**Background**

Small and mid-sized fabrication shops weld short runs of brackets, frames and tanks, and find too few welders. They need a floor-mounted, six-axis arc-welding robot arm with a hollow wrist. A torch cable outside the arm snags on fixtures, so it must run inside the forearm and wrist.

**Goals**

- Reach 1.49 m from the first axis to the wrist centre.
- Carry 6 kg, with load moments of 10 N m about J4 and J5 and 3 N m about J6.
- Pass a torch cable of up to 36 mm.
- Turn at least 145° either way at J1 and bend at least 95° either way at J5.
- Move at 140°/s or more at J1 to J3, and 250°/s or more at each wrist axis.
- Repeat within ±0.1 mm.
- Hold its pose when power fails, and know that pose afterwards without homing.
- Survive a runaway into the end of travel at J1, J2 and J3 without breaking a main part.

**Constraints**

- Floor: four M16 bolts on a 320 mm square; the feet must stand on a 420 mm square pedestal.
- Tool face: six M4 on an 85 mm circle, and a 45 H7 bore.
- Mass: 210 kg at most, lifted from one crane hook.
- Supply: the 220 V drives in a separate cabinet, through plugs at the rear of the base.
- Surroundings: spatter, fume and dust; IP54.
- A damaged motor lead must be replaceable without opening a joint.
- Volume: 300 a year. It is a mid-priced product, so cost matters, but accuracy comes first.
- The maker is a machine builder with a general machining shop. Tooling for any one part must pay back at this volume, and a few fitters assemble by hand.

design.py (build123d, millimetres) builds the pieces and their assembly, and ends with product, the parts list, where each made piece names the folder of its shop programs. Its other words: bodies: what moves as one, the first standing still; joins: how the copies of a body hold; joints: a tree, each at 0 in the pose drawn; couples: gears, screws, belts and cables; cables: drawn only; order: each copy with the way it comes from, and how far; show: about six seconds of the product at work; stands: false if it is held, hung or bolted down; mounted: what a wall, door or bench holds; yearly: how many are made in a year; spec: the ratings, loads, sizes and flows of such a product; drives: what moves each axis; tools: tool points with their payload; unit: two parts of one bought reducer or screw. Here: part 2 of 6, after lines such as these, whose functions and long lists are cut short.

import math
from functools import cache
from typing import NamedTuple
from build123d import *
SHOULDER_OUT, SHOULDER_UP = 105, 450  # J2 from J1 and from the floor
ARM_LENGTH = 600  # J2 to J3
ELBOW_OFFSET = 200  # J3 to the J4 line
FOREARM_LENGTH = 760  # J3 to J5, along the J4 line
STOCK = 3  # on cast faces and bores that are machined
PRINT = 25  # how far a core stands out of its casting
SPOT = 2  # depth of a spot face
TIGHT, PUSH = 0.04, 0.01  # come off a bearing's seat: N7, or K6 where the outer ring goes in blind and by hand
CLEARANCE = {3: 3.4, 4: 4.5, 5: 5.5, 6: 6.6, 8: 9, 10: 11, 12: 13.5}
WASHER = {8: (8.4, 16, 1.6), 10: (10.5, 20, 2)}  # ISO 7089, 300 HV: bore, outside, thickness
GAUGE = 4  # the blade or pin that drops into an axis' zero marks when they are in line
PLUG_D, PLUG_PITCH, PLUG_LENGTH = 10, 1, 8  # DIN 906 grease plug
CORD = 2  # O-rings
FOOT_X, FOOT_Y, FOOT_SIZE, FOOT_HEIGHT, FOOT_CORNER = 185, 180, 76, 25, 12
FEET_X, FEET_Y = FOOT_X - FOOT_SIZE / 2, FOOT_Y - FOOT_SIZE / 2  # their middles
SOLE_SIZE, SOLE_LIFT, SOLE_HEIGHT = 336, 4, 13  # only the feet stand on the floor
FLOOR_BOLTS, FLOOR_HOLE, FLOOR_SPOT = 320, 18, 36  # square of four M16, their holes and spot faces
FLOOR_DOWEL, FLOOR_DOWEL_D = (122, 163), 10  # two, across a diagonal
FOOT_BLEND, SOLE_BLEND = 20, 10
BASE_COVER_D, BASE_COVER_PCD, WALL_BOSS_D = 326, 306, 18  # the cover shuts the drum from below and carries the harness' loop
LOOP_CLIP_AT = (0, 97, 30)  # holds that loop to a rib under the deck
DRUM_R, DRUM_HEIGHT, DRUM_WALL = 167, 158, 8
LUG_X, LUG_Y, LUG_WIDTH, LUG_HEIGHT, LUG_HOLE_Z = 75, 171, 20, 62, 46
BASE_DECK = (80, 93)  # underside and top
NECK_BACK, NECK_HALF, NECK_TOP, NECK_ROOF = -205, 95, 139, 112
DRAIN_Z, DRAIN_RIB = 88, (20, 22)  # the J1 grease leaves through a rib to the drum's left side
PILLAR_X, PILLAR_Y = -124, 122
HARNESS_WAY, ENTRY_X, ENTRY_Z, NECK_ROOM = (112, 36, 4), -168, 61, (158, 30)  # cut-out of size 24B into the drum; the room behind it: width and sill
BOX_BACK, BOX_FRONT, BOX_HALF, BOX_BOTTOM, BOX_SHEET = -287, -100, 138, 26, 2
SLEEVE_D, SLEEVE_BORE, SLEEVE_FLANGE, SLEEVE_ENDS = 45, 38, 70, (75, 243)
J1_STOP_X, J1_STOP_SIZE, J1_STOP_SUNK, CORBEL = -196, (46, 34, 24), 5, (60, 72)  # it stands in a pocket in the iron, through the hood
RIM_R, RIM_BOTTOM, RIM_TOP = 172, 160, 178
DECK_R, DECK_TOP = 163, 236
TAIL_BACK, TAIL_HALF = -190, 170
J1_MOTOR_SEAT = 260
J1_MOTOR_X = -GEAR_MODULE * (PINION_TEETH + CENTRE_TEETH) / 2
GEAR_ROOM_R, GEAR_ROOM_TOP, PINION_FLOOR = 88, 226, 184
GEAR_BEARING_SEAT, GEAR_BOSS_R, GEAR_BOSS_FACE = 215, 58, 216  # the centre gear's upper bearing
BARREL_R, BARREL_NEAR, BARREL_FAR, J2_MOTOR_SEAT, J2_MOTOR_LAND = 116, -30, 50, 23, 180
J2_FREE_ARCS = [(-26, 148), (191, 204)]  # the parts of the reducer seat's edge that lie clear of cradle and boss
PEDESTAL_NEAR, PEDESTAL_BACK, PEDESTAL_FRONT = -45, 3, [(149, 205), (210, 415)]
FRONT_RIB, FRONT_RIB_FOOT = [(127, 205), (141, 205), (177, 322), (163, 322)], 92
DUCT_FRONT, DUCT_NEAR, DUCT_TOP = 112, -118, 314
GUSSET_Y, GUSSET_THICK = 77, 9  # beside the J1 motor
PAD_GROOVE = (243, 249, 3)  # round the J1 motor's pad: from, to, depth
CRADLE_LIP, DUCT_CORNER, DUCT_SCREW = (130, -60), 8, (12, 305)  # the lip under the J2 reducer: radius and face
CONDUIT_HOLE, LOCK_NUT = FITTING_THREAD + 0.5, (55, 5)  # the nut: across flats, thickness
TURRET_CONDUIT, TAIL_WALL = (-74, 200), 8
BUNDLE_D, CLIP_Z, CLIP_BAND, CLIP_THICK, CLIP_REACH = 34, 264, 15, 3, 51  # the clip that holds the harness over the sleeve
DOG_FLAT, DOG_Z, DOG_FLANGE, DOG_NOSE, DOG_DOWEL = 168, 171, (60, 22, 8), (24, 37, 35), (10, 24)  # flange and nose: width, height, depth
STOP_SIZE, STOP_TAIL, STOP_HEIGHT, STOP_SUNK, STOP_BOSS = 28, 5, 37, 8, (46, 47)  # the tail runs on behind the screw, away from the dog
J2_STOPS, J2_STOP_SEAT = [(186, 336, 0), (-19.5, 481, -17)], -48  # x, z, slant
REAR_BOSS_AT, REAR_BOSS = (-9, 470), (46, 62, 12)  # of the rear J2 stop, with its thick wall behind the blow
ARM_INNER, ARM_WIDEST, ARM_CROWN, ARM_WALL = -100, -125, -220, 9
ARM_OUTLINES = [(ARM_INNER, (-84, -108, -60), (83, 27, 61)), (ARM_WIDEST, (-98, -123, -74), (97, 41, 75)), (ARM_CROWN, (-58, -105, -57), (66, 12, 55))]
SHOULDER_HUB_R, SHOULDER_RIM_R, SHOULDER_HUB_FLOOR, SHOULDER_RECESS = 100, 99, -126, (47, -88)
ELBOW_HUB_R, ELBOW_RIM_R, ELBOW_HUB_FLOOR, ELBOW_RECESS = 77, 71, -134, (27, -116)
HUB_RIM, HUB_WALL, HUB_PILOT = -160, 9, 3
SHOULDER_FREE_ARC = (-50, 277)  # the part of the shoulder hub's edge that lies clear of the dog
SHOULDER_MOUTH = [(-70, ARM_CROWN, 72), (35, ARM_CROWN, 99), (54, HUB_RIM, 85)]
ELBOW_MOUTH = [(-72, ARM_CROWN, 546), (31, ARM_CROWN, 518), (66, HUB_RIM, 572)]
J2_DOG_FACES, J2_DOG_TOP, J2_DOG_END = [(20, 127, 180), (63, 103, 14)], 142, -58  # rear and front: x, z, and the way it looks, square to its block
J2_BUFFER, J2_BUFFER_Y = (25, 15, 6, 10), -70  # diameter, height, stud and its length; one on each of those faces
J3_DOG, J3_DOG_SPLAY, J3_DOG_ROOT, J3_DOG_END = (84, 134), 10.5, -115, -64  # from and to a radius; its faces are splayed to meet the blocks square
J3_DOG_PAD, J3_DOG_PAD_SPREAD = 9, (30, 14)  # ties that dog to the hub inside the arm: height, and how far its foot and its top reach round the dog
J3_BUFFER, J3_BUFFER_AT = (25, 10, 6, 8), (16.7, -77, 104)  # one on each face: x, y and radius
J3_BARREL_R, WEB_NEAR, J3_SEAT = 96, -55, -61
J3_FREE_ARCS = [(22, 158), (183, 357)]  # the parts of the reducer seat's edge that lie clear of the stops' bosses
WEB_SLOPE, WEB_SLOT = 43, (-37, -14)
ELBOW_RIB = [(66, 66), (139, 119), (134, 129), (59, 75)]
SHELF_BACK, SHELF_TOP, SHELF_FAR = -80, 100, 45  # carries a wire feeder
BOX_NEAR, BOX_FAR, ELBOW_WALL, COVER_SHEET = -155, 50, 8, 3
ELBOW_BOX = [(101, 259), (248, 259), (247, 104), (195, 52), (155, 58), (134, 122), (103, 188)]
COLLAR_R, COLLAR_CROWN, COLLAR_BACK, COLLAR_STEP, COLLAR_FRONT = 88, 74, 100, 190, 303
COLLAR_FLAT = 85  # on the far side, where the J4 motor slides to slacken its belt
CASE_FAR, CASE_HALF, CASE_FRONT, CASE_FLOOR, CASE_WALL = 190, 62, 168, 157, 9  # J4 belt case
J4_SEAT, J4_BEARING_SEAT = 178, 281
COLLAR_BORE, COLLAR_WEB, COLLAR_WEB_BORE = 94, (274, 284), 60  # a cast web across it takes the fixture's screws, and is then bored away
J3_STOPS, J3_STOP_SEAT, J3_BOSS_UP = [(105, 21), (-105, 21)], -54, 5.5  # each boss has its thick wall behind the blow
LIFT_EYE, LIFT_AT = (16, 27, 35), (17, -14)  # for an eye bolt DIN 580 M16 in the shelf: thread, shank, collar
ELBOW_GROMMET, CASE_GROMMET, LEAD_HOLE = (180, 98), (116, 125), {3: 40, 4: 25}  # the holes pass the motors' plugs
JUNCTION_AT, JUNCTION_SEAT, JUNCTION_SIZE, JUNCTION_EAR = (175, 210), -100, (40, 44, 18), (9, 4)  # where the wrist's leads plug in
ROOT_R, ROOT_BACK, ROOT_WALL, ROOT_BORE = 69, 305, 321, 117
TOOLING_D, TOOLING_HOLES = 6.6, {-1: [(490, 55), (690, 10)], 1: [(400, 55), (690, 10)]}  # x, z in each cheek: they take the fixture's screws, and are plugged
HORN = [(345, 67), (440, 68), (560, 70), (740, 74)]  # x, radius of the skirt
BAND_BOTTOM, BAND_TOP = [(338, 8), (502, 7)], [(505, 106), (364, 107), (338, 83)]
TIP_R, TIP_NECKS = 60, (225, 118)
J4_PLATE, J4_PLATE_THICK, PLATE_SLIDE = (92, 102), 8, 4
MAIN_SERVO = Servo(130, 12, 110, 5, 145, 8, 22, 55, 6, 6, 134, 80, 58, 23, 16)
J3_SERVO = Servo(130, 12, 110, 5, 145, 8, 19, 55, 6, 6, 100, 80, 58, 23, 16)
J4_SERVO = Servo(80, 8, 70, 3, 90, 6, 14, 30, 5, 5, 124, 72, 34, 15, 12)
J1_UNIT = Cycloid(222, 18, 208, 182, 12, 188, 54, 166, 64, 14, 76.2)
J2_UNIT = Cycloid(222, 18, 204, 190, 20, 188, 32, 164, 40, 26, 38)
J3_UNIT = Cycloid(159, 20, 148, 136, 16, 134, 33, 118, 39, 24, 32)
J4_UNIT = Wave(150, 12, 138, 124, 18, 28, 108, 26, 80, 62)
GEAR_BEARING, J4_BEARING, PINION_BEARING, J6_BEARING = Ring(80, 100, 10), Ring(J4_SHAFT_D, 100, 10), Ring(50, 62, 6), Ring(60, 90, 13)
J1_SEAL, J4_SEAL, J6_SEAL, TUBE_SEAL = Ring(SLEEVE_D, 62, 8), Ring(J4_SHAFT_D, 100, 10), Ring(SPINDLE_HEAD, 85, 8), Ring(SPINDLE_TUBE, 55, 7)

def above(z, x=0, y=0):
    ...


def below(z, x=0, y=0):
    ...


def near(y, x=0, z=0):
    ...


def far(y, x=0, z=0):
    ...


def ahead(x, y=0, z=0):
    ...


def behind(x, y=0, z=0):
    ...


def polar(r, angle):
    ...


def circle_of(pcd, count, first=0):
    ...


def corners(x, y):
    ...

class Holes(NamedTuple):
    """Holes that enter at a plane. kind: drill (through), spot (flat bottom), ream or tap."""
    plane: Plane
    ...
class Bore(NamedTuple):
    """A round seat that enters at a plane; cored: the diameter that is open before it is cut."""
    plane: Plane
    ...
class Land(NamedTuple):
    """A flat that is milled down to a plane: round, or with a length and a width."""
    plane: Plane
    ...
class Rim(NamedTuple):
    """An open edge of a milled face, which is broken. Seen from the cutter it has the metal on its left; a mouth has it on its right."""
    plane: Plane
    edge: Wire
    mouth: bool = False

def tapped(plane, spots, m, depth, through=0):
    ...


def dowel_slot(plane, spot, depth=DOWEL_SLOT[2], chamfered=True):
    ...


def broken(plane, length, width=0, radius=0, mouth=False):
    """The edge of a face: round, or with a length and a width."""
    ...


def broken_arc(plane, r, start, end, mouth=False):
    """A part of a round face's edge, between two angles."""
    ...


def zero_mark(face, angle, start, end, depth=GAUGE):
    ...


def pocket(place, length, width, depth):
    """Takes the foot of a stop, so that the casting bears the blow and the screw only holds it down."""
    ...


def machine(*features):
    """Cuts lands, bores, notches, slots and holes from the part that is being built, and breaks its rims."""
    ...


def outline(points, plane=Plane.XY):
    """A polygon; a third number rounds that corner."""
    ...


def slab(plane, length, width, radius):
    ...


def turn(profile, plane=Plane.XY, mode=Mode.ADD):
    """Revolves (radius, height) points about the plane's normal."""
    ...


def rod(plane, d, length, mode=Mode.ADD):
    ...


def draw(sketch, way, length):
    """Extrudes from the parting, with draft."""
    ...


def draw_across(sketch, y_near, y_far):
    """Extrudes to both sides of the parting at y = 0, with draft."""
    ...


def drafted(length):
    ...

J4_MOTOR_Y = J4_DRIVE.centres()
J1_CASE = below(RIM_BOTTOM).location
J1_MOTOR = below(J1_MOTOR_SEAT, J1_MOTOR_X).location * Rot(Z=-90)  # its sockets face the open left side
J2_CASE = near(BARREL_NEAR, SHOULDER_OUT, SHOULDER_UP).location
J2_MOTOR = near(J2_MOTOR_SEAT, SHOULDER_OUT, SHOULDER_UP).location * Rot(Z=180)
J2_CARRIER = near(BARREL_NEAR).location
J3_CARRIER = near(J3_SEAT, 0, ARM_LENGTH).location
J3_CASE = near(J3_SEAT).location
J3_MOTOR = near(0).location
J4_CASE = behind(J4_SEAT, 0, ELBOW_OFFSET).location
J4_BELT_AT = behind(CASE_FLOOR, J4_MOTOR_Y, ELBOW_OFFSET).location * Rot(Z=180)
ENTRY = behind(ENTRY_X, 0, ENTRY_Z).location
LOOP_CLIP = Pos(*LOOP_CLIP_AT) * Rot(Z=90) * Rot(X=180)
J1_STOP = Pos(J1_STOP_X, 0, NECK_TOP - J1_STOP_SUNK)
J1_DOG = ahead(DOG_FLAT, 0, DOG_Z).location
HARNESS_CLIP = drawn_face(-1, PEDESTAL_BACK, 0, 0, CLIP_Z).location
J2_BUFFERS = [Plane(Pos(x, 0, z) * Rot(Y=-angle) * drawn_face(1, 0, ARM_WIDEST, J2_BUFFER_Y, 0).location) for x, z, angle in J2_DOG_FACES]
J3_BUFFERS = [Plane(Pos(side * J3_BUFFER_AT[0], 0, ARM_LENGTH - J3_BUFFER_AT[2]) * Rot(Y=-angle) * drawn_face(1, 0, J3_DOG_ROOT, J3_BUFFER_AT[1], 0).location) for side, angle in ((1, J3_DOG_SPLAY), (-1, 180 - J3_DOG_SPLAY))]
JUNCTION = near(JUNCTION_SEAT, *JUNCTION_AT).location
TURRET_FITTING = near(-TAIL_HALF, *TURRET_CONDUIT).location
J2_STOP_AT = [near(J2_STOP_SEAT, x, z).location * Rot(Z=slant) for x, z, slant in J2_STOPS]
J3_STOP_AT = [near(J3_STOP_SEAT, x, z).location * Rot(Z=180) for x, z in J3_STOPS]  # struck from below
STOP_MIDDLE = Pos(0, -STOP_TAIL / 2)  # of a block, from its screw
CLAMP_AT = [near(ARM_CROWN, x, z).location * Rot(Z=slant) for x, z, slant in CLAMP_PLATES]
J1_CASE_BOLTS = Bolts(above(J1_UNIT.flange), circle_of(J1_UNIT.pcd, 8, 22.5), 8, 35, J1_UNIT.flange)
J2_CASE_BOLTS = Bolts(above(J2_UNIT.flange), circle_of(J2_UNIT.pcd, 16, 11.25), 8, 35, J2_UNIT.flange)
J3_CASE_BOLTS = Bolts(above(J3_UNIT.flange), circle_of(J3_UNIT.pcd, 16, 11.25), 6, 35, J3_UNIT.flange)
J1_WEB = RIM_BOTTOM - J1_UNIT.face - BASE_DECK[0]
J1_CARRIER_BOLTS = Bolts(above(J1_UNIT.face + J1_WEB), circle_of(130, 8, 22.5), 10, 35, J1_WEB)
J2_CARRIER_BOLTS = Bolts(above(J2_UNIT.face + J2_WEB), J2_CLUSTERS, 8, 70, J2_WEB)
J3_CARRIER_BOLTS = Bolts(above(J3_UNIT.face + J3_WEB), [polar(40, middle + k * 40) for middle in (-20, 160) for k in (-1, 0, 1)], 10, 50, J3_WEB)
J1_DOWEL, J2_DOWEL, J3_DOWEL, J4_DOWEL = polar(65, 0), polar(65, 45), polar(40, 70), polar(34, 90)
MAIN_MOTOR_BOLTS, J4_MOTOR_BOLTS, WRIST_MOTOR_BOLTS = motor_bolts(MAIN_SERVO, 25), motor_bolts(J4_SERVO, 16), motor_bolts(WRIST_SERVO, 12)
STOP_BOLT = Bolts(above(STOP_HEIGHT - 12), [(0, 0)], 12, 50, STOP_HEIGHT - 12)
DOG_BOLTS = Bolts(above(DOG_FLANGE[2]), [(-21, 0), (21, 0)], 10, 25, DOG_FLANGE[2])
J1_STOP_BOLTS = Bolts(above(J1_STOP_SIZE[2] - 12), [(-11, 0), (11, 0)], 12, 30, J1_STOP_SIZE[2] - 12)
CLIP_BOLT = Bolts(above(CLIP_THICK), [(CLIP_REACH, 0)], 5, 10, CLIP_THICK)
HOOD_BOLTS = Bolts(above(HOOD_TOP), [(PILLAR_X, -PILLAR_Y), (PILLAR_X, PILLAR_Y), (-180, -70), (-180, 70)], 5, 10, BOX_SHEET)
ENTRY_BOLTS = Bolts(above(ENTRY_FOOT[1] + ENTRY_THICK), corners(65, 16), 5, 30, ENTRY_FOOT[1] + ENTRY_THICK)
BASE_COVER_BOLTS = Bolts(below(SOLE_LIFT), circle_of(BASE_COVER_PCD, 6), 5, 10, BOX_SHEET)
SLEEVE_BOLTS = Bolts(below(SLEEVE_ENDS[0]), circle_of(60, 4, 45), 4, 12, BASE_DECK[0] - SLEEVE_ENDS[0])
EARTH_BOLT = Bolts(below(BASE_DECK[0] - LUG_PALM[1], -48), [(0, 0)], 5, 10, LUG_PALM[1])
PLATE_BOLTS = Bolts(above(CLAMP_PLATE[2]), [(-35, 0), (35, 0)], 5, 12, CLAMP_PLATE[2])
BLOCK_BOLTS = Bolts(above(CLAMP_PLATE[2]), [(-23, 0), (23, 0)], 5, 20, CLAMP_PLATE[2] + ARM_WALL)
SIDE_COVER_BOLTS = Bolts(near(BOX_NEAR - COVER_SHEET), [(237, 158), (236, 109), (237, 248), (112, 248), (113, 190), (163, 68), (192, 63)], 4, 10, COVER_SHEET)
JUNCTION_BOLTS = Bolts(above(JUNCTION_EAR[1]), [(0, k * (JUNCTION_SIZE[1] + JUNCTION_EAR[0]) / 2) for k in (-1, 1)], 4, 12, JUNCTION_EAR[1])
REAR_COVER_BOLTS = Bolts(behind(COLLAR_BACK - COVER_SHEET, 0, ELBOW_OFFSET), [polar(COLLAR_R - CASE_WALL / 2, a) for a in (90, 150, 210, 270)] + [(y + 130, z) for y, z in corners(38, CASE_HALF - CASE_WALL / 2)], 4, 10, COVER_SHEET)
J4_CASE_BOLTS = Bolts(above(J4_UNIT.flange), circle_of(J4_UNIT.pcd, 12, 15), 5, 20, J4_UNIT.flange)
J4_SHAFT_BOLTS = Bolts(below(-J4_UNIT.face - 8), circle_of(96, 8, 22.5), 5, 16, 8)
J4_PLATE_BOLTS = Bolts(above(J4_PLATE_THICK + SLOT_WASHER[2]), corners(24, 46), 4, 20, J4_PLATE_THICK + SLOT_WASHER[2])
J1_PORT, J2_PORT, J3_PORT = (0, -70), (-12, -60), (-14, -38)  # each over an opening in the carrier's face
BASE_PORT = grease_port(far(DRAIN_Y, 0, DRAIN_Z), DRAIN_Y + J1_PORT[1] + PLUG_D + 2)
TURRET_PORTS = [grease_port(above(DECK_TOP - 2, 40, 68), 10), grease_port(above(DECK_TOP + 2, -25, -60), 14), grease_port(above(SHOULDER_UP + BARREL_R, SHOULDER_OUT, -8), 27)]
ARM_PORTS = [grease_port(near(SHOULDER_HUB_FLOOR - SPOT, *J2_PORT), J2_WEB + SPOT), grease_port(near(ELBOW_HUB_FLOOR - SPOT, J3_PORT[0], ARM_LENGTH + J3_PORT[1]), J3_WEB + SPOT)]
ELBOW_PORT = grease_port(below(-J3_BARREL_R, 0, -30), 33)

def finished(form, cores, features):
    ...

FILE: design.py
@cache
def base_form():
    def upright(x, y, length, width, radius, top):
        draw(slab(above(SOLE_LIFT, x, y), length, width, radius), (0, 0, 1), top - SOLE_LIFT)

    def blend(z, r):
        waist = DRUM_R - drafted(z + r) - 0.5
        turn([(0, 0), (waist + 2 * r, 0), (waist + 2 * r, z - 0.5), (waist, z - 0.5, r), (waist, DRUM_HEIGHT), (0, DRUM_HEIGHT)], mode=Mode.INTERSECT)

    foot, crown = LUG_WIDTH / 2 + drafted(LUG_HEIGHT - SOLE_LIFT), LUG_WIDTH / 2
    with BuildPart() as lugs:  # for the brackets that tie it to its pallet; it is hoisted by the elbow
        upright(0, 0, 2 * DRUM_R, 2 * LUG_Y, 5, LUG_HEIGHT + STOCK)
        ends = [outline([(x - foot, SOLE_LIFT), (x + foot, SOLE_LIFT), (x + crown, LUG_HEIGHT, crown - 1), (x - crown, LUG_HEIGHT, crown - 1)], near(0)).face() for x in (-LUG_X, LUG_X)]
        extrude(ends, amount=LUG_Y + 1, both=True, mode=Mode.INTERSECT)
    feet, sole = corners(FEET_X, FEET_Y), (0, 0, SOLE_SIZE, SOLE_SIZE + 4, 30)
    with BuildPart() as blends:  # from the front feet into the drum
        for x, y in (feet[0], feet[-1]):
            draw(slab(above(FOOT_HEIGHT - 1, x, y), FOOT_SIZE - 3, FOOT_SIZE - 3, FOOT_CORNER), (0, 0, 1), 2 * FOOT_BLEND)
        blend(FOOT_HEIGHT, FOOT_BLEND)
    with BuildPart() as skirt:  # and from the sole
        upright(*sole, SOLE_HEIGHT + 2 * SOLE_BLEND)
        blend(SOLE_HEIGHT, SOLE_BLEND)
    with BuildPart() as form:
        upright(*sole, SOLE_HEIGHT)
        for x, y in feet:
            upright(x, y, FOOT_SIZE, FOOT_SIZE, FOOT_CORNER, FOOT_HEIGHT)
            draw(slab(above(SOLE_LIFT, x, y), FOOT_SIZE, FOOT_SIZE, FOOT_CORNER), (0, 0, -1), SOLE_LIFT + STOCK)
        turn([(0, SOLE_LIFT), (DRUM_R, SOLE_LIFT), (DRUM_R - drafted(DRUM_HEIGHT - SOLE_LIFT), DRUM_HEIGHT, 2), (0, DRUM_HEIGHT)])
        add([lugs.part, blends.part, skirt.part])
        upright(NECK_BACK + 45, 0, 90, 2 * NECK_HALF, 12, NECK_TOP + STOCK)
        draw(slab(above(NECK_ROOF - 2, J1_STOP_X), *CORBEL, 12), (0, 0, 1), NECK_TOP + STOCK - NECK_ROOF + 2)  # under the J1 stop
        for y in (10 - PILLAR_Y, PILLAR_Y - 10):  # pillars under the hood
            upright(PILLAR_X + 14, y, 52, 45, 10, NECK_TOP + STOCK)
    return form.part


@cache
def base_cores():
    inside, (under, over) = DRUM_R - DRUM_WALL, BASE_DECK
    seat, (width, sill), (x, y, z) = RIM_BOTTOM - J1_UNIT.face, NECK_ROOM, LOOP_CLIP_AT
    with BuildPart() as cores:
        turn([(0, -PRINT), (inside, -PRINT), (inside - 2, under, 8), (88, under), (84, under - STOCK), (0, under - STOCK)])
        for spot in BASE_COVER_BOLTS.spots:
            rod(above(SOLE_LIFT, *spot), WALL_BOSS_D, FOOT_HEIGHT, Mode.SUBTRACT)
        extrude(slab(above(z, x, y + CLIP_REACH + WALL_BOSS_D / 2), WALL_BOSS_D, 2 * WALL_BOSS_D, 8), amount=under, mode=Mode.SUBTRACT)
        extrude(slab(behind(-120, 0, ENTRY_Z), *HARNESS_WAY), amount=PRINT - NECK_BACK - 120)
        extrude(slab(behind(ENTRY_X, 0, (sill + NECK_ROOF) / 2), width, NECK_ROOF - sill, 10), amount=PRINT - NECK_BACK + ENTRY_X)
        turn([(0, seat + 4), (91, seat + 4), (95, over, 3), (inside - 3, over, 8), (inside - 3, DRUM_HEIGHT + PRINT), (0, DRUM_HEIGHT + PRINT)])
        rod(above(under - 10), SLEEVE_D - 2 * STOCK, 40)
        extrude(slab(far(87, 0, DRAIN_Z), *DRAIN_RIB, 6), amount=DRUM_R - 87, mode=Mode.SUBTRACT)
    return cores.part


J1_ZERO, J2_ZERO = 70, 75  # where the zero marks lie, from x; those of J3 are below it, of J4 on top and of J6 on the left
FLOOR_SPOTS = corners(FLOOR_BOLTS / 2, FLOOR_BOLTS / 2)
BETWEEN_FEET = (37, 39)  # half the angle of the cover's recess that lies free, at the ends and at the sides
BASE_UNDERSIDE = [
    Land(below(0), 2 * FOOT_X + 60, 2 * FOOT_Y + 60),
    Land(below(SOLE_LIFT + BOX_SHEET), BASE_COVER_D + 2, cored=BASE_COVER_PCD - WALL_BOSS_D, stock=SOLE_LIFT + BOX_SHEET),
    Land(below(BASE_DECK[0]), 172, cored=SLEEVE_D - 2 * STOCK),
    Bore(below(BASE_DECK[0]), SLEEVE_D, J1_WEB + 4, SLEEVE_D - 2 * STOCK),
    Bore(below(BASE_DECK[0]), SLEEVE_D + 1.6 * CORD, 1.4 * CORD, SLEEVE_D - 2 * STOCK),  # for the sleeve's O-ring
    J1_CARRIER_BOLTS.moved(J1_CASE).clear(),
    SLEEVE_BOLTS.tapped(),
    EARTH_BOLT.tapped(),
    BASE_COVER_BOLTS.tapped(),
    CLIP_BOLT.moved(LOOP_CLIP).tapped(),
    Holes(below(0), [(k * FLOOR_DOWEL[0], -k * FLOOR_DOWEL[1]) for k in (-1, 1)], FLOOR_DOWEL_D, 12, "ream", 0, 14).countersunk(),
    *[broken(below(0, x, y), FOOT_SIZE, FOOT_SIZE, FOOT_CORNER) for x, y in corners(FEET_X, FEET_Y)],
    *[broken(below(0, x, y), FLOOR_HOLE, mouth=True) for x, y in FLOOR_SPOTS],
    *[broken_arc(below(SOLE_LIFT), BASE_COVER_D / 2 + 1, middle - half, middle + half, True) for middle, half in zip((0, 90, 180, 270), 2 * BETWEEN_FEET)],
]
BASE_TOP = [
    Bore(above(RIM_BOTTOM - J1_UNIT.face + 4), J1_UNIT.carrier_d, 4, SLEEVE_D),
    dowel_slot(above(RIM_BOTTOM - J1_UNIT.face), J1_DOWEL),
    *[Land(above(FOOT_HEIGHT - SPOT, x, y), FLOOR_SPOT, stock=SPOT) for x, y in FLOOR_SPOTS],
    *[broken(above(z, x, y), d, mouth=True) for x, y in FLOOR_SPOTS for z, d in ((FOOT_HEIGHT, FLOOR_SPOT), (FOOT_HEIGHT - SPOT, FLOOR_HOLE))],
    HOOD_BOLTS.tapped(),
    pocket(J1_STOP, *J1_STOP_SIZE[:2], J1_STOP_SUNK),
    J1_STOP_BOLTS.moved(J1_STOP).tapped(NECK_TOP - J1_STOP_SUNK - NECK_ROOF),
    Holes(above(RIM_BOTTOM - J1_UNIT.face), [(J1_PORT[0], -J1_PORT[1])], PLUG_D - PLUG_PITCH, RIM_BOTTOM - J1_UNIT.face - DRAIN_Z),
    zero_mark(above(DRUM_HEIGHT), J1_ZERO, DRUM_R - 5, DRUM_R + 3),
]
HOOD_SEAT_R = DRUM_R - 1.5  # neck and pillars are faced outside this radius
ENTRY_TAPS = ENTRY_BOLTS.moved(ENTRY).tapped()
BASE_TOOLING = Holes(above(BASE_DECK[1]), circle_of(256, 4, 45), TOOLING_D, BASE_DECK[1] - BASE_DECK[0])  # they take the fixture's screws, and are plugged
DRAIN_HOLES = [Holes(ahead(DRUM_R, 0, BASE_DECK[1] + 4.5), [(0, 0)], 8, 22).moved(Rot(Z=a)) for a in (78, 102)]  # what falls on the deck runs out at the left side
FLOOR_HOLES = Holes(above(FOOT_HEIGHT), FLOOR_SPOTS, FLOOR_HOLE, FOOT_HEIGHT + STOCK)
LUG_FACE = LUG_Y - drafted(LUG_HOLE_Z - SOLE_LIFT)
LUG_HOLES = [tapped(side(y, 0, LUG_HOLE_Z), [(-LUG_X, 0), (LUG_X, 0)], 8, 15).countersunk() for side, y in ((near, -LUG_FACE), (far, LUG_FACE))]


@cache
def make_base():
    with BuildPart() as base:
        finished(base_form(), base_cores(), [])
        turn([(HOOD_SEAT_R, NECK_TOP), (250, NECK_TOP), (250, NECK_TOP + 5), (HOOD_SEAT_R, NECK_TOP + 5)], mode=Mode.SUBTRACT)
        machine(FLOOR_HOLES, BASE_TOOLING, *DRAIN_HOLES, *BASE_UNDERSIDE, *BASE_TOP, ENTRY_TAPS, *LUG_HOLES, BASE_PORT)
    return base.part


J2_PLANE = near(0, SHOULDER_OUT, SHOULDER_UP)


@cache
def turret_form():
    foot = DECK_TOP - 12
    with BuildPart() as ribs:  # splayed feet of the pedestal's front
        draw_across(outline(FRONT_RIB, near(0)), -FRONT_RIB_FOOT, FRONT_RIB_FOOT)
        extrude(outline([(-FRONT_RIB_FOOT, 200), (FRONT_RIB_FOOT, 200), (44, 326), (-44, 326)], ahead(100)), amount=100, dir=(1, 0, 0), mode=Mode.INTERSECT)
    with BuildPart() as duct:  # for the harness
        draw_across(outline([(10, foot), (DUCT_FRONT + 2, foot), (DUCT_FRONT + 2, DUCT_TOP + 2, 8), (10, DUCT_TOP + 2)], near(0)), DUCT_NEAR, 0)
        split(bisect_by=Plane((DUCT_FRONT - DUCT_CORNER, DUCT_NEAR, 0), z_dir=(-1, 1, 0)))
    with BuildPart() as lip:
        turn([(0, 0), (CRADLE_LIP[0] + drafted(-CRADLE_LIP[1]), 0), (CRADLE_LIP[0], -CRADLE_LIP[1], 4), (0, -CRADLE_LIP[1])], J2_PLANE)
        extrude(outline([(10, foot), (J2_STOPS[0][0], foot), (J2_STOPS[0][0], 350), (10, 361)], near(0)), amount=-CRADLE_LIP[1], dir=(0, -1, 0), mode=Mode.INTERSECT)
        split(bisect_by=Plane((J2_STOPS[0][0] - STOP_BOSS[0] / 2, CRADLE_LIP[1], 0), z_dir=(-1, 1, 0)))
    with BuildPart() as cross_rib:  # its corner keeps clear of the arm until the rear buffer is squeezed flat
        draw_across(outline([(PEDESTAL_BACK, foot), (PEDESTAL_BACK + 17, foot), (PEDESTAL_BACK + 17, 362, 5), (PEDESTAL_BACK, 362, 5)], near(0)), DUCT_NEAR - 7, GUSSET_Y + GUSSET_THICK + 1)
        split(bisect_by=Plane((0, DUCT_NEAR, 352), z_dir=(0, 1, -1)))
    with BuildPart() as pedestal:
        add([ribs.part, duct.part, lip.part, cross_rib.part])
        draw_across(outline([(PEDESTAL_BACK, PEDESTAL_FRONT[0][1]), *PEDESTAL_FRONT, (SHOULDER_OUT, SHOULDER_UP), (PEDESTAL_BACK, 420)], near(0)), PEDESTAL_NEAR, BARREL_FAR - 1)
        extrude(outline([(BARREL_NEAR, 373), (PEDESTAL_NEAR - 1, 372), (PEDESTAL_NEAR - 1, 460), (BARREL_NEAR, 460)], ahead(-10)), amount=240, dir=(1, 0, 0), mode=Mode.SUBTRACT)
        draw_across(slab(near(0, J2_STOPS[0][0], J2_STOPS[0][1] - STOP_TAIL / 2), *STOP_BOSS, 6), J2_STOP_SEAT - STOP_SUNK, 0)  # bosses of the stop blocks
        draw_across(slab(near(0, *REAR_BOSS_AT), *REAR_BOSS), J2_STOP_SEAT - STOP_SUNK, 24)  # the rear one keeps out from over the J1 motor's seat
        turn([(0, -BARREL_NEAR), (J2_UNIT.flange_d / 2 + 2, -BARREL_NEAR), (J2_UNIT.flange_d / 2 + 4, 140), (0, 140)], J2_PLANE, Mode.SUBTRACT)  # cradle round the reducer
        gusset = [(-96, foot), (10, foot), (10, 358), (-40, 358, 10)]
        for side in (-1, 1):
            draw(outline(gusset, near(side * GUSSET_Y)), (0, side, 0), GUSSET_THICK)
    with BuildPart() as form:
        turn([(0, RIM_BOTTOM - STOCK), (120, RIM_BOTTOM - STOCK), (121, RIM_BOTTOM), (RIM_R, RIM_BOTTOM, 2), (RIM_R, RIM_TOP, 3), (DECK_R, RIM_TOP + 1, 3), (DECK_R, DECK_TOP - 5, 22), (0, DECK_TOP + 1)])
        tail = [(TAIL_BACK - 2, RIM_BOTTOM + 1, 5), (3, RIM_BOTTOM + 1, 5), (3, DECK_TOP + 4, 8), (TAIL_BACK + 26, DECK_TOP + 4, 12), (TAIL_BACK - 2, 196, 12)]
        draw_across(outline(tail, near(0)), -TAIL_HALF, TAIL_HALF)
        pad, (low, high, sunk) = MAIN_SERVO.size / 2 + 2, PAD_GROOVE
        for half, bottom, top in ((pad, 205, low), (pad - sunk, low - 5, high + 5), (pad, high, J1_MOTOR_SEAT + STOCK)):
            draw_across(slab(near(0, J1_MOTOR_X, (bottom + top) / 2), 2 * half, top - bottom, 3), -half, half)
        add(pedestal.part)
        rod(above(DECK_TOP - 4), 76, 8)  # boss of the J1 seal
        draw_across(slab(near(0, DOG_FLAT - 7, DOG_Z + 1.5), 20, DOG_FLANGE[1] + 2, 2), -DOG_FLANGE[0] / 2 - 4, DOG_FLANGE[0] / 2 + 4)  # pad of the J1 dog
        seat = -BARREL_NEAR
        turn([(0, -BARREL_FAR), (BARREL_R - drafted(BARREL_FAR), -BARREL_FAR, 6), (BARREL_R, 0), (BARREL_R - drafted(seat), seat - 3, 2), (112.5, seat - 3), (112, seat + STOCK), (0, seat + STOCK)], J2_PLANE)
    return form.part


@cache
def turret_cores():
    seat, deck, bearing = -BARREL_NEAR, DECK_TOP - 10, GEAR_BEARING.outer / 2 - STOCK
    with BuildPart() as gallery:  # lightens the deck and leads the harness to the conduit
        turn([(0, RIM_BOTTOM - PRINT), (DECK_R - 8, RIM_BOTTOM - PRINT), (DECK_R - 8, deck - 2, 14), (0, deck)])
        room = [(TAIL_BACK + 10, RIM_BOTTOM + 12, 6), (-12, RIM_BOTTOM + 12, 6), (-12, deck + 4, 6), (TAIL_BACK + 32, deck + 4, 8), (TAIL_BACK + 10, 194, 8)]
        extrude(outline(room, near(0)), amount=TAIL_HALF - TAIL_WALL, both=True)
        turn([(0, RIM_BOTTOM - PRINT), (118, RIM_BOTTOM - PRINT), (118, 186, 5), (96, 192, 5), (96, 250), (0, 250)], mode=Mode.SUBTRACT)
        with BuildSketch(above(RIM_BOTTOM - PRINT, J1_MOTOR_X + 11)):
            RectangleRounded(110, 84, 40)
        extrude(amount=120, mode=Mode.SUBTRACT)
        extrude(slab(above(RIM_BOTTOM - PRINT, DOG_FLAT - 8), 40, DOG_FLANGE[0] + 6, 6), amount=PRINT + DOG_FLANGE[1] + 2, mode=Mode.SUBTRACT)  # boss of the dog's screws
    with BuildPart() as chamber:  # inside the pedestal and the duct, open to the rear
        extrude(outline([(-38, DECK_TOP + 4), (131, DECK_TOP + 4, 8), (160, 350), (100, 380), (-38, 380)], near(BARREL_FAR - 9)), amount=BARREL_FAR - PEDESTAL_NEAR - 18, dir=(0, -1, 0))
        extrude(outline([(24, DECK_TOP + 4, 6), (DUCT_FRONT - 9, DECK_TOP + 4, 6), (DUCT_FRONT - 9, DUCT_TOP - 9, 6), (24, DUCT_TOP - 9, 6)], near(0)), amount=-DUCT_NEAR - 8, dir=(0, -1, 0))
        rod(near(70, SHOULDER_OUT, SHOULDER_UP), 2 * BARREL_R + 10, 140, Mode.SUBTRACT)
        extrude(slab(above(200, 66, -89), 72, 40, 12), amount=50)
        turn([(0, 190), (99, 190), (99, DECK_TOP - 4), (92, DECK_TOP + 3), (0, DECK_TOP + 3)], mode=Mode.SUBTRACT)
    with BuildPart() as front:  # between the front ribs, round the boss of the stop's screw
        extrude(outline([(140, DECK_TOP - 2, 5), (185, DECK_TOP - 2), (232, 378), (182, 378, 5)], near(BARREL_FAR - 12)), amount=BARREL_FAR - PEDESTAL_NEAR - 24, dir=(0, -1, 0))
        rod(Plane(J2_STOP_AT[0]).offset(-STOP_HEIGHT), STOP_SIZE, STOP_HEIGHT, Mode.SUBTRACT)
    with BuildPart() as cores:
        add(gallery.part)
        add(chamber.part)
        turn([(0, RIM_BOTTOM - PRINT), (GEAR_ROOM_R, RIM_BOTTOM - PRINT), (GEAR_ROOM_R, GEAR_ROOM_TOP, 4), (GEAR_BOSS_R, GEAR_ROOM_TOP, 3), (GEAR_BOSS_R, GEAR_BOSS_FACE),
              (bearing, GEAR_BOSS_FACE), (bearing, GEAR_ROOM_TOP - 2), (25, GEAR_ROOM_TOP - 2), (25, 250), (0, 250)])
        turn([(0, PINION_FLOOR), (33, PINION_FLOOR, 5), (33, 246), (52, 250), (52, J1_MOTOR_SEAT + PRINT), (0, J1_MOTOR_SEAT + PRINT)], above(0, J1_MOTOR_X))  # room for the pinion
        add(front.part)
        motor = -J2_MOTOR_SEAT - STOCK
        turn([(0, seat + PRINT), (92, seat + PRINT), (92, 1, 4), (52, 1), (52, motor), (102, motor, 8), (104, -BARREL_FAR - PRINT), (0, -BARREL_FAR - PRINT)], J2_PLANE)
    return cores.part


TURRET_UNDERSIDE = [
    Land(below(RIM_BOTTOM), 244, cored=2 * GEAR_ROOM_R),
    Bore(below(RIM_BOTTOM), J1_UNIT.pilot_d, J1_UNIT.pilot + 1, 2 * GEAR_ROOM_R),
    Bore(below(GEAR_BOSS_FACE), GEAR_BEARING.outer - PUSH, GEAR_ROOM_TOP - GEAR_BOSS_FACE, 50),
    Bore(below(GEAR_ROOM_TOP), J1_SEAL.outer, J1_SEAL.width + 0.5, 50),
    J1_CASE_BOLTS.moved(J1_CASE).tapped(),
    zero_mark(below(RIM_BOTTOM), -J1_ZERO, DRUM_R - 5, RIM_R + 3),
]
TURRET_TOP = [
    Land(above(J1_MOTOR_SEAT, J1_MOTOR_X - 7), MAIN_SERVO.size + 22, MAIN_SERVO.size + 8, cored=104, radius=20),
    Bore(above(J1_MOTOR_SEAT, J1_MOTOR_X), MAIN_SERVO.pilot, MAIN_SERVO.pilot_height + 1, 104),
    MAIN_MOTOR_BOLTS.moved(J1_MOTOR).tapped(),
]
TURRET_NEAR = [
    Land(near(BARREL_NEAR, SHOULDER_OUT, SHOULDER_UP), 225.6, cored=184),
    Bore(near(BARREL_NEAR, SHOULDER_OUT, SHOULDER_UP), J2_UNIT.pilot_d, J2_UNIT.pilot + 1, 184),
    *[pocket(place * STOP_MIDDLE, length, STOP_SIZE + STOP_TAIL, STOP_SUNK) for place, length in zip(J2_STOP_AT, (STOP_SIZE, 2 * STOP_SIZE))],
    Bore(Plane(TURRET_FITTING), CONDUIT_HOLE, TAIL_WALL + 1, fit=False),
    *[broken_arc(Plane(J2_CASE), J2_UNIT.flange_d / 2 + 1.2, *arc) for arc in J2_FREE_ARCS],
    zero_mark(Plane(J2_CASE), J2_ZERO, J2_UNIT.flange_d / 2 + 2.5, BARREL_R + 3, 2 * GAUGE),
    J2_CASE_BOLTS.moved(J2_CASE).tapped(),
    *[STOP_BOLT.moved(place).tapped() for place in J2_STOP_AT],
]
TURRET_FAR = [
    Land(far(J2_MOTOR_SEAT, SHOULDER_OUT, SHOULDER_UP), J2_MOTOR_LAND, cored=104),
    Bore(far(J2_MOTOR_SEAT, SHOULDER_OUT, SHOULDER_UP), MAIN_SERVO.pilot, MAIN_SERVO.pilot_height + 1, 104),
    MAIN_MOTOR_BOLTS.moved(J2_MOTOR).tapped(),
    broken(far(J2_MOTOR_SEAT + STOCK, SHOULDER_OUT, SHOULDER_UP), J2_MOTOR_LAND, mouth=True),
]
TURRET_TOP_PORTS = [port._replace(plane=port.plane.offset(1), depth=port.depth + 1, drilled=port.drilled + 1) for port in TURRET_PORTS]
DOG_DOWEL_HOLE = Holes(Plane.XY, [(0, 0)], DOG_DOWEL[0], DOG_DOWEL[1] / 2 + 0.5, "ream", 0, DOG_DOWEL[1] / 2 + 1)
TURRET_JIG = [DOG_BOLTS.moved(J1_DOG).tapped(), DOG_DOWEL_HOLE.moved(J1_DOG), CLIP_BOLT.moved(HARNESS_CLIP).tapped(), *TURRET_TOP_PORTS,
              tapped(near(DUCT_NEAR - 7), [DUCT_SCREW], 5, 10).countersunk()]  # for a clip of the user's

def make_turret():
    with BuildPart() as turret:
        finished(turret_form(), turret_cores(), [])
        with Locations((DOG_FLAT + 10, 0, DOG_Z)):  # flat for the J1 dog
            Box(20, 100, DOG_FLANGE[1] + 8, mode=Mode.SUBTRACT)
        machine(*TURRET_UNDERSIDE, *TURRET_TOP, *TURRET_NEAR, *TURRET_FAR, *TURRET_JIG)
    return turret.part


def arm_outline(y, rear, front, inset=0):
    stations = (0, ARM_LENGTH / 2, ARM_LENGTH)
    back, fore = [(x + inset, z) for x, z in zip(rear, stations)], [(x - inset, z) for x, z in zip(front, stations)]
    with BuildSketch(near(y)) as shape:
        with BuildLine():
            ThreePointArc(*fore)
            Line(fore[2], back[2])
            ThreePointArc(*back[::-1])
            Line(back[0], fore[0])
        make_face()
    return shape.sketch


def arm_corners(body):
    """The four long edges that lie off the parting."""
    return [e for e in body.edges() if e.length > ARM_LENGTH - 1 and abs(e.center().Y - ARM_WIDEST) > 1]


def arm_hub(r, rim, face):
    """A hub's section, drafted to both sides of the arm's widest line."""
    return [(0, -face), (r - drafted(face - ARM_WIDEST), -face), (r, -ARM_WIDEST), (rim, -HUB_RIM, 3), (0, -HUB_RIM)]


def mouth_plane(points):
    a, b, c = (Vector(p) for p in points)
    normal = (b - a).cross(c - a)
    return Plane(a, z_dir=normal if normal.Y > 0 else -normal)


SHOULDER_HUB_FACE = BARREL_NEAR - J2_UNIT.face + HUB_PILOT
ELBOW_HUB_FACE = J3_SEAT - J3_UNIT.face + HUB_PILOT
ARM_HUBS = [(0, SHOULDER_HUB_R, SHOULDER_RIM_R, SHOULDER_HUB_FACE, SHOULDER_HUB_FLOOR, SHOULDER_RECESS), (ARM_LENGTH, ELBOW_HUB_R, ELBOW_RIM_R, ELBOW_HUB_FACE, ELBOW_HUB_FLOOR, ELBOW_RECESS)]


def dog_outline():
    (rear, _, _), (x, z, angle) = J2_DOG_FACES
    inner, outer = [(x + dx, z + dz) for dx, dz in (polar(along, angle + 90) for along in (-14, 29))]
    return outline([(rear, 103, 2), (48, 92), (*inner, 2), (*outer, 5), (outer[0] - 9, J2_DOG_TOP, 5), (rear, J2_DOG_TOP, 2)], near(ARM_WIDEST))


def j3_dog_outline(y, more=0):
    x, _, r = J3_BUFFER_AT
    ends = [(x + more + (end - r) * math.tan(math.radians(J3_DOG_SPLAY)), ARM_LENGTH - end) for end in (J3_DOG[0] - more / 2, J3_DOG[1] + more)]
    return outline([(side * half, z, 5 + more) for side in (1, -1) for half, z in ends[::-side]], near(y))


@cache
def arm_form():
    with BuildPart() as mouths:  # all that lies beyond the mouths and outside the hubs' rims
        for points in (SHOULDER_MOUTH, ELBOW_MOUTH):
            with BuildSketch(mouth_plane(points)):
                Rectangle(500, 500)
            extrude(amount=-130)
        split(bisect_by=near(HUB_RIM + 4), keep=Keep.TOP)
    with BuildPart() as form:
        loft([arm_outline(*row) for row in ARM_OUTLINES], ruled=True)
        fillet(arm_corners(form), 5)
        add(mouths.part, mode=Mode.SUBTRACT)
        for z, r, rim, face, _, _ in ARM_HUBS:
            turn(arm_hub(r, rim, face + STOCK), near(0, 0, z))
        draw(dog_outline(), (0, 1, 0), J2_DOG_END - ARM_WIDEST)  # the stop dogs, each on a flared foot
        draw(outline([(22, 92), (52, 76), (63, 92), (22, 112)], near(ARM_WIDEST)), (0, 1, 0), SHOULDER_HUB_FACE + STOCK - ARM_WIDEST)  # web from the hub to the J2 dog
        loft([slab(near(ARM_INNER - 1, 22, 127), 40, 40, 8), slab(near(J2_STOP_SEAT - STOP_HEIGHT - 2, 36, 126), 28, 28, 5)], ruled=True)
        draw(j3_dog_outline(J3_DOG_ROOT), (0, 1, 0), J3_DOG_END - J3_DOG_ROOT)
        loft([j3_dog_outline(ARM_INNER - 1, 8), j3_dog_outline(J3_STOP_SEAT - STOP_HEIGHT - 1, -1.5)], ruled=True)
    return form.part


@cache
def arm_cores():
    (y0, *inner), (y1, *widest), (y2, *crown) = ARM_OUTLINES
    with BuildPart() as cores:
        loft([arm_outline(y0 - ARM_WALL, *inner, 4), arm_outline(y1, *widest, ARM_WALL + 1), arm_outline(y2 + ARM_WALL, *crown, 7)], ruled=True)
        fillet(arm_corners(cores), 4)
        split(bisect_by=above(50), keep=Keep.TOP)
        extrude(cores.faces().sort_by(Axis.Z)[-1], amount=12, dir=(0, 0, 1))
        loft([j3_dog_outline(y0 - ARM_WALL - height, spread) for height, spread in zip((0, J3_DOG_PAD), J3_DOG_PAD_SPREAD)], ruled=True, mode=Mode.SUBTRACT)
        for z, r, rim, _, _, _ in ARM_HUBS:
            turn([(0, 80), (r + 0.5, 80), (r + 0.5, -ARM_WIDEST), (rim + 0.5, 1 - HUB_RIM), (0, 1 - HUB_RIM)], near(0, 0, z), Mode.SUBTRACT)
        for z, _, rim, _, floor, (recess, bottom) in ARM_HUBS:
            floor -= SPOT
            turn([(0, -bottom), (recess - 15, -bottom, 8), (recess, -floor), (rim - HUB_WALL - 1, -floor, 4), (rim - HUB_WALL, 5 - HUB_RIM), (0, 5 - HUB_RIM)], near(0, 0, z))
    return cores.part


ARM_INSIDE = [
    Land(far(SHOULDER_HUB_FACE), 2 * SHOULDER_HUB_R + 4),
    Bore(far(SHOULDER_HUB_FACE), J2_UNIT.carrier_d, HUB_PILOT),
    Land(far(ELBOW_HUB_FACE, 0, ARM_LENGTH), 2 * ELBOW_HUB_R + 4),
    Bore(far(ELBOW_HUB_FACE, 0, ARM_LENGTH), J3_UNIT.carrier_d, HUB_PILOT),
    dowel_slot(below(J2_UNIT.face), (J2_DOWEL[0], -J2_DOWEL[1])).moved(J2_CARRIER),
    dowel_slot(below(J3_UNIT.face), (J3_DOWEL[0], -J3_DOWEL[1])).moved(J3_CARRIER),
    J2_CARRIER_BOLTS.moved(J2_CARRIER).clear().from_behind(),
    J3_CARRIER_BOLTS.moved(J3_CARRIER).clear().from_behind(),
    broken_arc(far(SHOULDER_HUB_FACE), SHOULDER_HUB_R - drafted(SHOULDER_HUB_FACE - ARM_WIDEST), *SHOULDER_FREE_ARC),
    broken(far(ELBOW_HUB_FACE, 0, ARM_LENGTH), 2 * (ELBOW_HUB_R - drafted(ELBOW_HUB_FACE - ARM_WIDEST))),
    zero_mark(far(J2_DOG_END), -J2_ZERO, SHOULDER_HUB_R, 150),
    zero_mark(far(J3_DOG_END, 0, ARM_LENGTH), 90, J3_DOG[0] - 3, J3_DOG[0] + 8),
]
# The rear screw hole of each conduit clamp goes on through the inner wall, and first takes a screw of the fixture
ARM_TOOLING = [Holes(Plane(place), BLOCK_BOLTS.spots[:1], CLEARANCE[5], ARM_WALL) for place in CLAMP_AT]
ARM_TOOLING += [holes._replace(plane=holes.plane.offset(ARM_CROWN + ARM_WALL - ARM_INNER)).from_behind() for holes in ARM_TOOLING]
BUFFER_HOLES = [tapped(face, [(0, 0)], stud, length + 1.5) for faces, (_, _, stud, length) in ((J2_BUFFERS, J2_BUFFER), (J3_BUFFERS, J3_BUFFER)) for face in faces]
ARM_OUTSIDE = [
    J2_CARRIER_BOLTS.moved(J2_CARRIER).sunk(SPOT)._replace(d=WASHER[8][1] + 2),
    J3_CARRIER_BOLTS.moved(J3_CARRIER).sunk(SPOT)._replace(d=WASHER[10][1] + 1),
    *[PLATE_BOLTS.moved(place).tapped(ARM_WALL + 3) for place in CLAMP_AT],
    *[Holes(Plane(place), BLOCK_BOLTS.spots[1:], CLEARANCE[5], ARM_WALL) for place in CLAMP_AT],
]


def make_upper_arm():
    with BuildPart() as arm:
        finished(arm_form(), arm_cores(), ARM_TOOLING + ARM_INSIDE + ARM_OUTSIDE + ARM_PORTS + BUFFER_HOLES)
    return arm.part


J4_PLANE = ahead(0, 0, ELBOW_OFFSET)


def case_outline(x, inset=0):
    """The J4 belt case, seen from the front."""
    r, half, end = COLLAR_R - inset, CASE_HALF - inset, CASE_FAR - inset
    top, root = polar(r, 60), half + (0 if inset else drafted(end - 78))
    with BuildSketch(ahead(x, 0, ELBOW_OFFSET)) as shape:
        with BuildLine():
            Polyline((top[0], -top[1]), (78, -root), (end, -half), (end, half), (78, root), top)
            ThreePointArc(top, (-r, 0), (top[0], -top[1]))
        make_face()
        fillet(shape.vertices().group_by(Axis.X)[-1], 20 - inset)
    return shape.sketch


def collar_outline(x, inset=0):
    """The collar in front of the J4 reducer: round below, and lower on top."""
    r = COLLAR_R - inset
    with BuildSketch(ahead(x, 0, ELBOW_OFFSET)) as shape:
        with BuildLine():
            ThreePointArc((-r, 0), (0, -r), (r, 0))
            EllipticalCenterArc((0, 0), r, COLLAR_CROWN - inset, start_angle=0, arc_size=180)
        make_face()
    return shape.sketch


def box_outline(y, inset, radius):
    with BuildSketch(near(y)) as shape:
        Polygon(*ELBOW_BOX[::-1], align=None)
        if inset:
            offset(amount=-inset, kind=Kind.INTERSECTION)
        fillet(shape.vertices(), radius)
    return shape.sketch


def on_slope(along, depth):
    """A point by its distance along the elbow's sloping ribs, and its depth under their edge."""
    (tx, tz), (nx, nz) = polar(along, WEB_SLOPE), polar(J3_BARREL_R - 1 - depth, WEB_SLOPE - 90)
    return tx + nx, tz + nz


@cache
def elbow_form():
    with BuildPart() as gusset:  # from the cable box down to the barrel
        draw_across(outline([(70, 36), (172, 62), (168, 78), (66, 52)], near(0)), -145, 0)
        split(bisect_by=Plane((72, WEB_NEAR, 44), z_dir=(0.7, 0.7, 0.18)), keep=Keep.TOP)
        draw_across(outline([(66, 35), (76, 37.5), (72, 53.5), (62, 51)], near(0)), WEB_NEAR + 5, 0)
    with BuildPart() as rib:  # a lighter one above it
        draw_across(outline(ELBOW_RIB, near(0)), -110, 0)
        split(bisect_by=Plane((ELBOW_RIB[0][0], WEB_NEAR + 4, ELBOW_RIB[0][1]), z_dir=(0.45, 0.8, 0.35)), keep=Keep.TOP)
    with BuildPart() as case:
        extrude(case_outline(COLLAR_BACK - STOCK), amount=CASE_FRONT + 5 - COLLAR_BACK, dir=(1, 0, 0))
        split(bisect_by=Plane((CASE_FRONT + 1, 0, 0), z_dir=(1, drafted(1.1), 0)), keep=Keep.BOTTOM)
        split(bisect_by=far(30), keep=Keep.TOP)
    with BuildPart() as recess:  # the sunk panel on the collar
        turn([(COLLAR_R - 4, 256), (COLLAR_R + 2, 252), (COLLAR_R + 2, 294), (COLLAR_R - 4, 292)], J4_PLANE)
        split(bisect_by=Plane((0, -COLLAR_R, ELBOW_OFFSET - 12), z_dir=(0, 0.05, 1)), keep=Keep.BOTTOM)
        split(bisect_by=near(-4), keep=Keep.TOP)
    with BuildPart() as form:
        turn([(0, -STOCK), (88, -STOCK), (89, 0), (J3_BARREL_R, 0), (J3_BARREL_R - drafted(-WEB_NEAR), 1 - WEB_NEAR, 4), (83, 1 - WEB_NEAR), (82, STOCK - J3_SEAT), (0, STOCK - J3_SEAT)], near(0))
        draw_across(outline([on_slope(0, 0), on_slope(180, 0), (200, 150), (104, 150), (104, SHELF_TOP, 10), (SHELF_BACK, SHELF_TOP, 4), (SHELF_BACK, 0)], near(0)), WEB_NEAR, 0)
        draw(outline([(SHELF_BACK, SHELF_TOP - 9, 3), (70, SHELF_TOP - 9, 3), (70, SHELF_TOP, 4), (SHELF_BACK, SHELF_TOP, 4)], near(0)), (0, 1, 0), SHELF_FAR)
        for x, z in J3_STOPS:
            draw_across(slab(near(0, x, z + J3_BOSS_UP), *STOP_BOSS, 6), J3_STOP_SEAT - STOP_SUNK, 0)
        draw_across(box_outline(0, 0, 6), BOX_NEAR - STOCK, BOX_FAR)
        add([gusset.part, rib.part])
        turn([(0, COLLAR_BACK - STOCK), (COLLAR_R + 0.5, COLLAR_BACK - STOCK), (COLLAR_R + 0.5, COLLAR_STEP - 8), (COLLAR_CROWN - 2, COLLAR_STEP + 6), (0, COLLAR_STEP + 6)], J4_PLANE)
        loft([collar_outline(COLLAR_STEP - 12), collar_outline(COLLAR_FRONT - 3), collar_outline(COLLAR_FRONT + STOCK, 6)], ruled=True)
        split(bisect_by=far(COLLAR_FLAT), keep=Keep.BOTTOM)
        add(case.part)
        add(recess.part, mode=Mode.SUBTRACT)
    return form.part


@cache
def elbow_cores():
    bore = J3_UNIT.pilot_d / 2 - STOCK
    with BuildPart() as room:  # the cable box
        extrude(box_outline(BOX_FAR - ELBOW_WALL, ELBOW_WALL + 2, 8), amount=BOX_FAR - BOX_NEAR + PRINT, dir=(0, -1, 0))
        rod(ahead(COLLAR_BACK - 10, 0, ELBOW_OFFSET), 2 * COLLAR_R + 2, 200, Mode.SUBTRACT)
        with BuildSketch(near(BOX_FAR)):  # bosses of the cover's screws
            with Locations(*SIDE_COVER_BOLTS.spots):
                Circle(7)
        extrude(amount=BOX_FAR - BOX_NEAR + STOCK, mode=Mode.SUBTRACT)
        for place in JUNCTION_BOLTS.moved(JUNCTION).places():  # and of the wrist connector's
            rod(near(0, place.position.X, place.position.Z), 14, STOCK - JUNCTION_SEAT, Mode.SUBTRACT)
    with BuildPart() as slot:  # between the sloping ribs, round the boss of the stop's screw
        extrude(outline([on_slope(35, -PRINT), on_slope(35, 6), on_slope(80, 36) + (10,), on_slope(148, 40) + (6,), on_slope(168, 0), on_slope(168, -PRINT)], near(WEB_SLOT[1])), amount=WEB_SLOT[1] - WEB_SLOT[0], dir=(0, -1, 0))
        rod(near(0, *J3_STOPS[0]), STOP_SIZE, -WEB_NEAR, Mode.SUBTRACT)
    with BuildPart() as cores:
        add([room.part, slot.part])
        turn([(0, -PRINT), (52, -PRINT), (52, 22), (bore, 22, 4), (bore, PRINT - J3_SEAT), (0, PRINT - J3_SEAT)], near(0))
        back, front = COLLAR_BACK - PRINT, COLLAR_FRONT + PRINT
        turn([(0, back), (59, back), (59, 208), (64, 215, 6), (64, 266, 6), (COLLAR_BORE / 2, COLLAR_WEB[0]), (COLLAR_WEB_BORE / 2, COLLAR_WEB[0]),
              (COLLAR_WEB_BORE / 2, COLLAR_WEB[1]), (COLLAR_BORE / 2, COLLAR_WEB[1]), (COLLAR_BORE / 2, front), (0, front)], J4_PLANE)
        extrude(case_outline(back, CASE_WALL), amount=CASE_FLOOR - STOCK - back, dir=(1, 0, 0))
        rod(ahead(back, 0, ELBOW_OFFSET), 2 * (COLLAR_R - CASE_WALL) - 1, J4_SEAT - STOCK - back)
        extrude(slab(ahead(CASE_FLOOR - 10, J4_MOTOR_Y, ELBOW_OFFSET), J4_SERVO.size + PLATE_SLIDE + 2, J4_SERVO.size + 3, 6), amount=20 + PRINT)  # window of the J4 motor
        extrude(slab(near(-60, 132, ELBOW_OFFSET + 18), 42, 40, 10), amount=45)  # from the cable box into the belt case
    return cores.part


def web_rim():
    """The edge of the J3 motor's side: down the slope, round the barrel and the rear boss, and up to the shelf."""
    (x, z), (length, height), r = J3_STOPS[1], STOP_BOSS, J3_BARREL_R
    rear, low, high = x - length / 2, z + J3_BOSS_UP - height / 2, z + J3_BOSS_UP + height / 2
    leg = lambda other: math.sqrt(r ** 2 - other ** 2)
    foot, head = on_slope(leg(r - 1), 0), (SHELF_BACK, leg(SHELF_BACK))
    with BuildLine(near(0)) as edge:
        Line(on_slope(165, 0), foot)
        RadiusArc(foot, (-leg(low), low), r)
        FilletPolyline((-leg(low), low), (rear, low), (rear, high), (-leg(high), high), radius=6)
        RadiusArc((-leg(high), high), head, r)
        Line(head, (SHELF_BACK, SHELF_TOP - 16))
    return Rim(far(0), edge.wire())


GROMMET_SEATS = {3: far(BOX_FAR, *ELBOW_GROMMET), 4: above(ELBOW_OFFSET + CASE_HALF + 2, *CASE_GROMMET)}
ELBOW_NEAR = [
    Land(near(BOX_NEAR, 175, 155), 190, 240),
    Land(near(J3_SEAT), 168, cored=J3_UNIT.pilot_d - 2 * STOCK),
    Bore(near(J3_SEAT), J3_UNIT.pilot_d, J3_UNIT.pilot + 1, J3_UNIT.pilot_d - 2 * STOCK),
    *[pocket(place * STOP_MIDDLE, STOP_SIZE, STOP_SIZE + STOP_TAIL, STOP_SUNK) for place in J3_STOP_AT],
    *[Land(Plane(JUNCTION * Pos(*spot)), 18) for spot in JUNCTION_BOLTS.spots],
    *[broken_arc(near(J3_SEAT), J3_UNIT.flange_d / 2 + 2.9, *arc) for arc in J3_FREE_ARCS],
    zero_mark(near(WEB_NEAR - 1), -90, J3_BARREL_R - 9, J3_BARREL_R + 3),
    J3_CASE_BOLTS.moved(J3_CASE).tapped(),
    *[STOP_BOLT.moved(place).tapped() for place in J3_STOP_AT],
    SIDE_COVER_BOLTS.tapped(),
]
ELBOW_FAR = [
    Land(far(0), 179, cored=104),
    Bore(far(0), J3_SERVO.pilot, J3_SERVO.pilot_height + 1, 104),
    Bore(GROMMET_SEATS[3], LEAD_HOLE[3], ELBOW_WALL + 1, fit=False),
    MAIN_MOTOR_BOLTS.moved(J3_MOTOR).tapped(),
    web_rim(),
]
ELBOW_REAR = [
    Land(behind(COLLAR_BACK, (CASE_FAR - COLLAR_R) / 2, ELBOW_OFFSET), CASE_FAR + COLLAR_R + 12, 2 * COLLAR_R + 10),
    Land(behind(CASE_FLOOR, J4_MOTOR_Y - 2, ELBOW_OFFSET), J4_PLATE[0] + 9, J4_PLATE[1] + 3),
    Land(behind(J4_SEAT, 0, ELBOW_OFFSET), J4_UNIT.flange_d + 3, cored=118),
    Bore(behind(J4_SEAT, 0, ELBOW_OFFSET), J4_UNIT.body_d, J4_UNIT.face + J4_SHAFT_BOLTS.grip + 2, 118),  # on past the J4 shaft's flange, which turns in it
    REAR_COVER_BOLTS.tapped(),
]
ELBOW_TOOLING = Holes(ahead(COLLAR_WEB[1], 0, ELBOW_OFFSET), circle_of(78, 4, 45), TOOLING_D, COLLAR_WEB[1] - COLLAR_WEB[0])
ELBOW_FRONT = [
    Land(ahead(COLLAR_FRONT, 0, ELBOW_OFFSET), 2 * COLLAR_R + 4, cored=COLLAR_BORE),
    Bore(ahead(COLLAR_WEB[1], 0, ELBOW_OFFSET), COLLAR_BORE, COLLAR_WEB[1] - COLLAR_WEB[0] + 1, COLLAR_WEB_BORE, False),
    Bore(ahead(COLLAR_FRONT, 0, ELBOW_OFFSET), J4_BEARING.outer - TIGHT, COLLAR_FRONT - J4_BEARING_SEAT, COLLAR_BORE),
    zero_mark(ahead(COLLAR_FRONT, 0, ELBOW_OFFSET), 90, ROOT_R - 3, COLLAR_CROWN + 3),
]
# With the upper arm upright and the forearm level, the eye stands over the centre of gravity and 0.6 m above it. It is rated 700 kg, and this thread bears 140 kN.
LIFT_SEAT = above(SHELF_TOP - SPOT, *LIFT_AT)
ELBOW_TOP = [
    Land(LIFT_SEAT, LIFT_EYE[2] + 2, stock=SPOT),
    tapped(LIFT_SEAT, [(0, 0)], LIFT_EYE[0], LIFT_EYE[1] + 3).countersunk(),
    broken(LIFT_SEAT.offset(SPOT + drafted(LIFT_AT[1])), LIFT_EYE[2] + 2, mouth=True),
]
ELBOW_JIG = [
    Holes(GROMMET_SEATS[4], [(0, 0)], LEAD_HOLE[4], CASE_WALL + 2),
    *[tapped(above(SHELF_TOP + drafted(y), -5, y), [(-55, 0), (55, 0)], 6, 10).countersunk() for y in (-42, -14)],  # for a wire feeder
    ELBOW_PORT,
    JUNCTION_BOLTS.moved(JUNCTION).tapped(),
    J4_CASE_BOLTS.moved(J4_CASE).tapped(),
    J4_PLATE_BOLTS.moved(J4_BELT_AT).tapped(11),
]


def make_elbow_housing():
    with BuildPart() as elbow:
        finished(elbow_form(), elbow_cores(), ELBOW_NEAR + ELBOW_FAR + ELBOW_REAR + ELBOW_FRONT + ELBOW_TOP + ELBOW_JIG)
    return elbow.part


def band_outline(plane, inset=0):
    """The outline of a cheek and its cover."""
    low, high = ((FOREARM_LENGTH + x, z) for x, z in (polar(TIP_R, a) for a in TIP_NECKS))
    with BuildSketch(plane) as shape:
        with BuildLine():
            Polyline(high, *BAND_TOP, *BAND_BOTTOM, low)
            ThreePointArc(low, (FOREARM_LENGTH + TIP_R, 0), high)
        make_face()
        for corner, r in ((high, 40), (low, 40), (BAND_TOP[0], 150), (BAND_TOP[1], 22), (BAND_TOP[2], 22), (BAND_BOTTOM[1], 60)):
            fillet(shape.vertices().sort_by_distance((*corner, 0))[0], r)
        if inset:
            offset(amount=-inset, kind=Kind.INTERSECTION)
        fillet(shape.vertices().sort_by_distance((*BAND_BOTTOM[0], 0))[0], 6)
    return shape.sketch


def horn(inset, back):
    """The skirt's section, to be turned about J4."""
    with BuildSketch(Plane.XZ) as shape:
        with BuildLine():
            side = [(x, inset - r) for x, r in HORN]
            Spline(*side)
            Polyline(side[-1], (side[-1][0], 0), (back, 0), (back, side[0][1]), side[0])
        make_face()
    return shape.sketch
